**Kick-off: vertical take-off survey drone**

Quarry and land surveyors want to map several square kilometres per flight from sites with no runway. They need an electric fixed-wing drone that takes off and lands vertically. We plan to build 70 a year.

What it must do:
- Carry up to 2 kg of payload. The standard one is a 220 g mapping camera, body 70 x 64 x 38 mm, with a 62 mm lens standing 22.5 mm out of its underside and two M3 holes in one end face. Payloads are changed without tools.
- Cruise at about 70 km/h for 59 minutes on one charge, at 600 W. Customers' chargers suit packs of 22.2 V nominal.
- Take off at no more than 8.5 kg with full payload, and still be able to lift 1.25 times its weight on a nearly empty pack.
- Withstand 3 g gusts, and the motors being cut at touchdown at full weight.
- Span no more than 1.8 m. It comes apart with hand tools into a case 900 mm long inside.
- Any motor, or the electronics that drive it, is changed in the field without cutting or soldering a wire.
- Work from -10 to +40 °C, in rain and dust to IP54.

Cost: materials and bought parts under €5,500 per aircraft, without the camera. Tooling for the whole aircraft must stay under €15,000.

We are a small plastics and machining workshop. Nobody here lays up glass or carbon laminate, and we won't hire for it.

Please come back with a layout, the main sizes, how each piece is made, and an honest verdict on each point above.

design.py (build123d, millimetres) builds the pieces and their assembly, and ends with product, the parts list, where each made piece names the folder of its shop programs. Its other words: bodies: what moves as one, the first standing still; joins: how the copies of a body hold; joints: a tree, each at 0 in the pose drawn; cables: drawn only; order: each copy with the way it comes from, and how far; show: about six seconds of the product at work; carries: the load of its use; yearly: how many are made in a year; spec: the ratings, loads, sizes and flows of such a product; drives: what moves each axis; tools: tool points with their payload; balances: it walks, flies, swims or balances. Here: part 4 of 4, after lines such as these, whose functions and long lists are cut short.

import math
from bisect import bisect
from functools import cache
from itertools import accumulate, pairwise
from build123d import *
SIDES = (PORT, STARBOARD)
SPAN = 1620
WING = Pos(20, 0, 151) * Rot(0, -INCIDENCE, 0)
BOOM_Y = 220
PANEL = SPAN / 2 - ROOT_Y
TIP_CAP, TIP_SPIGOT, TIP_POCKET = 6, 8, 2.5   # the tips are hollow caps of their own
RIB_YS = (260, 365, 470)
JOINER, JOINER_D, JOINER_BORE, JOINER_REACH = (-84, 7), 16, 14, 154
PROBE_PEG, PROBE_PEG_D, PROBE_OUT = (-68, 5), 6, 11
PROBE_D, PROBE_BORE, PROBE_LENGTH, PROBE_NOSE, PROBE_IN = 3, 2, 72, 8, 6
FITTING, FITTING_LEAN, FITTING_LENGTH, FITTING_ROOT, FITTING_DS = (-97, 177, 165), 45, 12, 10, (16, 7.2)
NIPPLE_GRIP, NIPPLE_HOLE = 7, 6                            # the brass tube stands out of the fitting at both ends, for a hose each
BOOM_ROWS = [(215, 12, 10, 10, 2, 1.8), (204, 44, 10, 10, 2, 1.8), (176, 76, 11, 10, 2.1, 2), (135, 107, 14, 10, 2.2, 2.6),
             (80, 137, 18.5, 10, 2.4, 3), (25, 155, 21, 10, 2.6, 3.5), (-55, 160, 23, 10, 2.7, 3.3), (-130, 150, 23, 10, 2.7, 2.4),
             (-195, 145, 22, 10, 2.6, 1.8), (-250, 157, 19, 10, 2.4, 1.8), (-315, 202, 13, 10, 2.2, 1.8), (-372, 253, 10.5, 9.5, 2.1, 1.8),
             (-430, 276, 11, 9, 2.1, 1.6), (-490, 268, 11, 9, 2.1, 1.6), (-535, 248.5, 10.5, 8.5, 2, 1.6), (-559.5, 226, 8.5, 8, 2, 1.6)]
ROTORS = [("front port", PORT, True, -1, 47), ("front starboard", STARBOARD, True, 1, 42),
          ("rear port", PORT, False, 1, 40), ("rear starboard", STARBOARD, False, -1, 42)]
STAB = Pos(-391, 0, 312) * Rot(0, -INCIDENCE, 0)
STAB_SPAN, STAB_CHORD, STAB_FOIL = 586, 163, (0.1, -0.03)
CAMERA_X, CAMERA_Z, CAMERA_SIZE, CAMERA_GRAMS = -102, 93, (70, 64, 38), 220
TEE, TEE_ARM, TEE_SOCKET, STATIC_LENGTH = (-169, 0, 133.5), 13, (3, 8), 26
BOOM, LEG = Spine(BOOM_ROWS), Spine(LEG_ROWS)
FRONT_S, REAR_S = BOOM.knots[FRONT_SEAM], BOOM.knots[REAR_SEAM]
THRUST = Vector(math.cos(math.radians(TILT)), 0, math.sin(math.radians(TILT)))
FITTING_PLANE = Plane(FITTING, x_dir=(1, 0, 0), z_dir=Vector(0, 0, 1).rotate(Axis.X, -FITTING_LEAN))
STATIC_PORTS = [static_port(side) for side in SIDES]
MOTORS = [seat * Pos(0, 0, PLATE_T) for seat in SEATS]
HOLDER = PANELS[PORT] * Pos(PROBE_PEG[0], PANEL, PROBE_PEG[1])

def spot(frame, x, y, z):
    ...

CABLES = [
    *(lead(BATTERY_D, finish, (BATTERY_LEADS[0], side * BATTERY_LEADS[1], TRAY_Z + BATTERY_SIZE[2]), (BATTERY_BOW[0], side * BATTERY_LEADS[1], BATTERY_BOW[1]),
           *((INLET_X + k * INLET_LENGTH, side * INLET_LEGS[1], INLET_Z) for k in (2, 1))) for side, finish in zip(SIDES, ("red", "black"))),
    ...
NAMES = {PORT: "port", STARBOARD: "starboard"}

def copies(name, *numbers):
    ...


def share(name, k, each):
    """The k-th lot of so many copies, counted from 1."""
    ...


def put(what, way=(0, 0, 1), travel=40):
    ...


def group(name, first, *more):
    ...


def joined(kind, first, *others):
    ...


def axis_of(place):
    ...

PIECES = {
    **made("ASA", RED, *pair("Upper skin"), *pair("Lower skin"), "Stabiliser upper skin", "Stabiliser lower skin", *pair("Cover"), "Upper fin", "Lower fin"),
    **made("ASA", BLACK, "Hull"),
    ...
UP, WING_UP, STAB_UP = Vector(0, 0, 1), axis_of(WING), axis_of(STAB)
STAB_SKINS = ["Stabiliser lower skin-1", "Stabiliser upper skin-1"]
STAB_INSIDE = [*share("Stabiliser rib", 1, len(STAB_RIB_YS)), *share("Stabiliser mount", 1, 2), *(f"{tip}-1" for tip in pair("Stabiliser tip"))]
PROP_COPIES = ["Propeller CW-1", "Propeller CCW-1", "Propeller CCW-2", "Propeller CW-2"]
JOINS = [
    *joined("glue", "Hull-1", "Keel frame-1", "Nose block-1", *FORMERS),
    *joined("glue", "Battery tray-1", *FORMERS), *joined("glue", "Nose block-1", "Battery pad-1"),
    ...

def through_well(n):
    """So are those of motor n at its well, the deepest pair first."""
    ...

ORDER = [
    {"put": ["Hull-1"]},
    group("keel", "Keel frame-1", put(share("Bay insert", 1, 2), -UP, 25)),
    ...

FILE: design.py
for k, side in enumerate(SIDES, 1):
    out = Vector(0, side, 0)
    centre, middle, tail, upper, lower, root, tip = (f"{name} {NAMES[side]}-1" for name in (
        "Centre wing", "Boom middle", "Boom tail", "Upper skin", "Lower skin", "Root box", "Wing tip"))
    front, panel_ribs = f"Boom front-{k}", [f"{name} rib-{k}" for name in ("Inner", "Middle", "Outer")]
    JOINS += [
        *joined("glue", centre, "Root dowel-1", "Keel frame-1", "Avionics box-1", *copies("Boom plug", k, k + 2), f"Aerial plug-{k}"),
        *joined("press", centre, f"Wing insert-{k}"),
        *joined("glue", middle, front, tail, f"Foot-{k + 2}", f"Wing stud-{k}", f"Incidence dowel-{k}", f"Seam pin-{k}", *copies("Boom socket", k, k + 2),
                f"Aerial socket-{k}", f"Aerial jack-{k}"),
        *joined("glue", front, f"Foot-{k}"), *joined("press", front, *share("Seat insert", k, 2)),
        *joined("press", tail, *share("Seat insert", k + 2, 2), *share("Saddle insert", k, 2)),
        *joined("glue", upper, lower), *joined("glue", root, f"Wing spar-{k}"),
        *(join for piece in (root, tip, *panel_ribs, f"Nose tube-{k}") for join in joined("glue", piece, upper, lower)),
        *joined("snap", f"Lock pin-{k}", root),
        *joined("glue", f"Heat sink-{k}", "Avionics box-1", *copies("Thermal pad", k, k + 2)),   # peelable silicone, and the pads' tack
        *joined("glue", f"Cover catch-{k}", f"Cover magnet-{k}"), *joined("magnet", f"Cover magnet-{k}", f"Body magnet-{k}"),
    ]
    boom_steps = [
        put(front, -BOOM.plane(FRONT_S).z_dir, 45), put(f"Seam pin-{k}", out, 25), put(tail, BOOM.plane(REAR_S).z_dir, 25),
        put(f"Foot-{k}", -BOOM.plane(0).z_dir, 10), put(f"Foot-{k + 2}", -LEG.plane(0).z_dir, 10),
        put([f"Wing stud-{k}", f"Incidence dowel-{k}"], out, 50), put([*copies("Boom socket", k, k + 2), f"Aerial socket-{k}", f"Aerial jack-{k}"], -out, 15),
        put(share("Saddle insert", k, 2), STAB_UP, 15), put([f"Upper fin-{k}", f"Lower fin-{k}"], -out, 20),
        put(share("Fin screw", k, 4), out, 20), put(share("Fin nut", k, 4), -out, 20),
    ]
    for n in (k, k + 2):
        axis = axis_of(MOTORS[n - 1])
        unit = [*(f"Motor {part}-{n}" for part in ("base", "stator", "winding", "shaft", "bell", "magnets")), *share("Motor bearing", n, 2)]
        ORDER.append(group(f"motor {n}", unit, put(f"Motor plate-{n}", -axis, 10), put(share("Motor screw", n, 4), -axis, 10)))
        boom_steps += [put(share("Seat insert", n, 2), axis, 15), *through_well(n), put(f"Seat shim-{n}", axis, 10), put(f"@motor {n}", axis, 20),
                       put(share("Plate screw", n, 2), axis, 50)]
    ORDER += [
        group(f"boom {k}", middle, *boom_steps), put(f"@boom {k}", out, JOINER_REACH + 50), put(f"Boom screw-{k}", out, 30), put(f"Aerial-{k}", -out, 15),
        group(f"panel {k}", f"Wing spar-{k}", put(root, -out, 165), *(put(rib, out, PANEL - y) for rib, y in zip(panel_ribs, RIB_YS)), put(tip, out, 20),
              put(f"Nose tube-{k}", Plane(WING).x_dir, 15), put(lower, -WING_UP, 30), put(upper, WING_UP, 30)),
        put(f"@panel {k}", out, JOINER_REACH + 15), put(f"Lock pin-{k}", WING_UP, 30),
    ]

ORDER += [
    put("Hose end-1", FITTING_PLANE.z_dir, 15), put("Probe holder-1", (0, 1, 0), 20), put("Pitot tube-1", Plane(WING).x_dir, 15), put("Probe screw-1", -Plane(WING).x_dir, 10),
    group("stabiliser", "Stabiliser spar-1", *(put(piece, (0, way, 0), STAB_SPAN) for piece, way in zip(STAB_INSIDE, (-1, 1, 1, 1, -1, 1, -1))),
          put("Stabiliser nose tube-1", Plane(STAB).x_dir, 15), put(STAB_SKINS[0], -STAB_UP, 30), put(STAB_SKINS[1], STAB_UP, 30)),
    put("@stabiliser", STAB_UP, 30), put(share("Stabiliser screw", 1, 4), STAB_UP, 25),
    group("payload", "Payload carrier-1", put("Camera-1"), put(share("Camera screw", 1, 2), (1, 0, 0), 15)),
    put("@payload", -UP, 66), put(share("Bay screw", 1, 2), -UP, 15),
    put("Rangefinder-1", UP, 130), put(share("Rangefinder screw", 1, 2), UP, 130),
    put("Battery-1", UP, 100), {"put": share("Battery strap", 1, 2), "in_place": "threaded"}, put("Battery plug-1", (1, 0, 0), 25),
    group("cover", "Cover spine-1", put(share("Cover catch", 1, 2), -UP, 15), put(share("Cover magnet", 1, 2), -UP, 10),
          put("Cover port-1", (0, 1, 0), 20), put("Cover starboard-1", (0, -1, 0), 20)),
    put("@cover", UP, 120),
    *(put(piece, axis_of(motor), 25) for n, motor in enumerate(MOTORS, 1) for piece in (PROP_COPIES[n - 1], f"Propeller washer-{n}", f"Propeller nut-{n}")),
]

# 0.0106 N m/A at 900 KV: 0.36 N m at 34 A for good, 0.5 N m at the controller's limit of 47 A (14,000 rpm, 30 N), which a spent pack of 18.3 V still drives.
# With the full payload, wiring and paint it takes off at 7.8 kg: hover asks 22 N and 0.37 N m of each front rotor, 16 N and 0.27 N m of each rear one,
# and in trim the four give 1.36 times the weight
RATED, PEAK, TOP_RPM, TOP_THRUST = 0.36, 0.5, 14000, 30
# It hovers 38 degrees nose-up and lands on the tail's two skids, then rocks forward on its feet: 20 N on each skid at 0.7 m/s
SKID_LOAD = 20
FOOT_LOAD = 227
# Ram air at 29 m/s: through the probe and its holder to the first hose, and through the nipple to the second
RAM_BAR = 0.005
RAM_WAYS = [(spot(HOLDER, PROBE_NOSE - PROBE_IN + PROBE_LENGTH - 2, PROBE_OUT, 0), spot(HOLDER, 0, 1 - TIP_CAP, 0)),
            (FITTING_PLANE.offset(FITTING_LENGTH + NIPPLE_GRIP - 2).origin, FITTING_PLANE.offset(2 - NIPPLE_GRIP).origin)]
STATIC_WAYS = [(port.offset(-2).origin, Vector(TEE) + (TEE_SOCKET[0] - 1, 0, 0)) for port in STATIC_PORTS]   # from each flank to the static hose


def spin(front, rear, yaw=0):
    """Angles of the four rotors after so many turns; yaw speeds one diagonal and slows the other."""
    return {f"{name} rotor": 360 * hand * ((front if is_front else rear) + yaw * hand) for name, _, is_front, hand, _ in ROTORS}


product = {
    "name": "007 fixed-wing VTOL drone",
    "yearly": 70,
    "pieces": PIECES,
    "bodies": {"airframe": ["Hull-1"],
               **{f"{rotor[0]} propeller": [*(f"{name}-{n}" for name in ("Motor shaft", "Motor bell", "Motor magnets", "Propeller washer", "Propeller nut")),
                                           PROP_COPIES[n - 1]]
                  for n, rotor in enumerate(ROTORS, 1)}},
    "joins": JOINS,
    "joints": [{"name": f"{rotor[0]} rotor", "type": "hinge", "on": "airframe", "moves": f"{rotor[0]} propeller",
                "at": list(motor.position), "axis": list(THRUST)}
               for rotor, motor in zip(ROTORS, MOTORS)],
    "drives": [{"joint": f"{rotor[0]} rotor", "by": [f"Motor base-{n}", f"Motor bell-{n}"], "rated": RATED, "peak": PEAK, "speed": 6 * TOP_RPM, "brake": False}
               for n, rotor in enumerate(ROTORS, 1)],
    "tools": [{"on": "Payload carrier-1", "at": [CAMERA_X, 0, CAMERA_Z], "payload_kg": 2}],
    "carries": [{"on": ["Payload carrier-1"], "newtons": 20}],
    "balances": True,
    "cables": CABLES,
    "order": ORDER,
    "show": [{"move": spin(1, 1), "seconds": 1.2}, {"move": spin(5, 3), "seconds": 1.2, "steady": True}, {"move": spin(9, 7), "seconds": 1.2, "steady": True},
             {"move": spin(13, 11, 1), "seconds": 1.2, "steady": True}, {"move": spin(16, 16, 1), "seconds": 1.2, "steady": True}],
    # Watts and hours are those of cruise.
    # IP54: the boards lie in a sealed box that breathes through a membrane, the controllers are potted and the pack is wrapped; the pod round them is a drained rain hood
    "spec": {"grams": 5260 + CAMERA_GRAMS, "size": [None, SPAN + PROBE_OUT + 5, None], "volts": 22.2, "watts": 600, "ip": 54, "run_hours": 0.98,
             "flows": [{"of": "air", "bar": RAM_BAR, "in": list(inlet), "out": list(outlet), "bore": 1} for inlet, outlet in RAM_WAYS + STATIC_WAYS],
             "loads": [{"on": "Boom tail port-1", "newtons": SKID_LOAD, "way": list(THRUST), "at": [BOOM_ROWS[-1][0], BOOM_Y, BOOM_ROWS[-1][1]]},
                       {"on": "Boom front-1", "newtons": FOOT_LOAD, "way": list(UP), "at": [BOOM_ROWS[0][0], BOOM_Y, BOOM_ROWS[0][1]]},
                       *({"on": f"Motor plate-{n}", "newtons": TOP_THRUST, "way": list(THRUST)} for n in range(1, len(ROTORS) + 1))]},
}
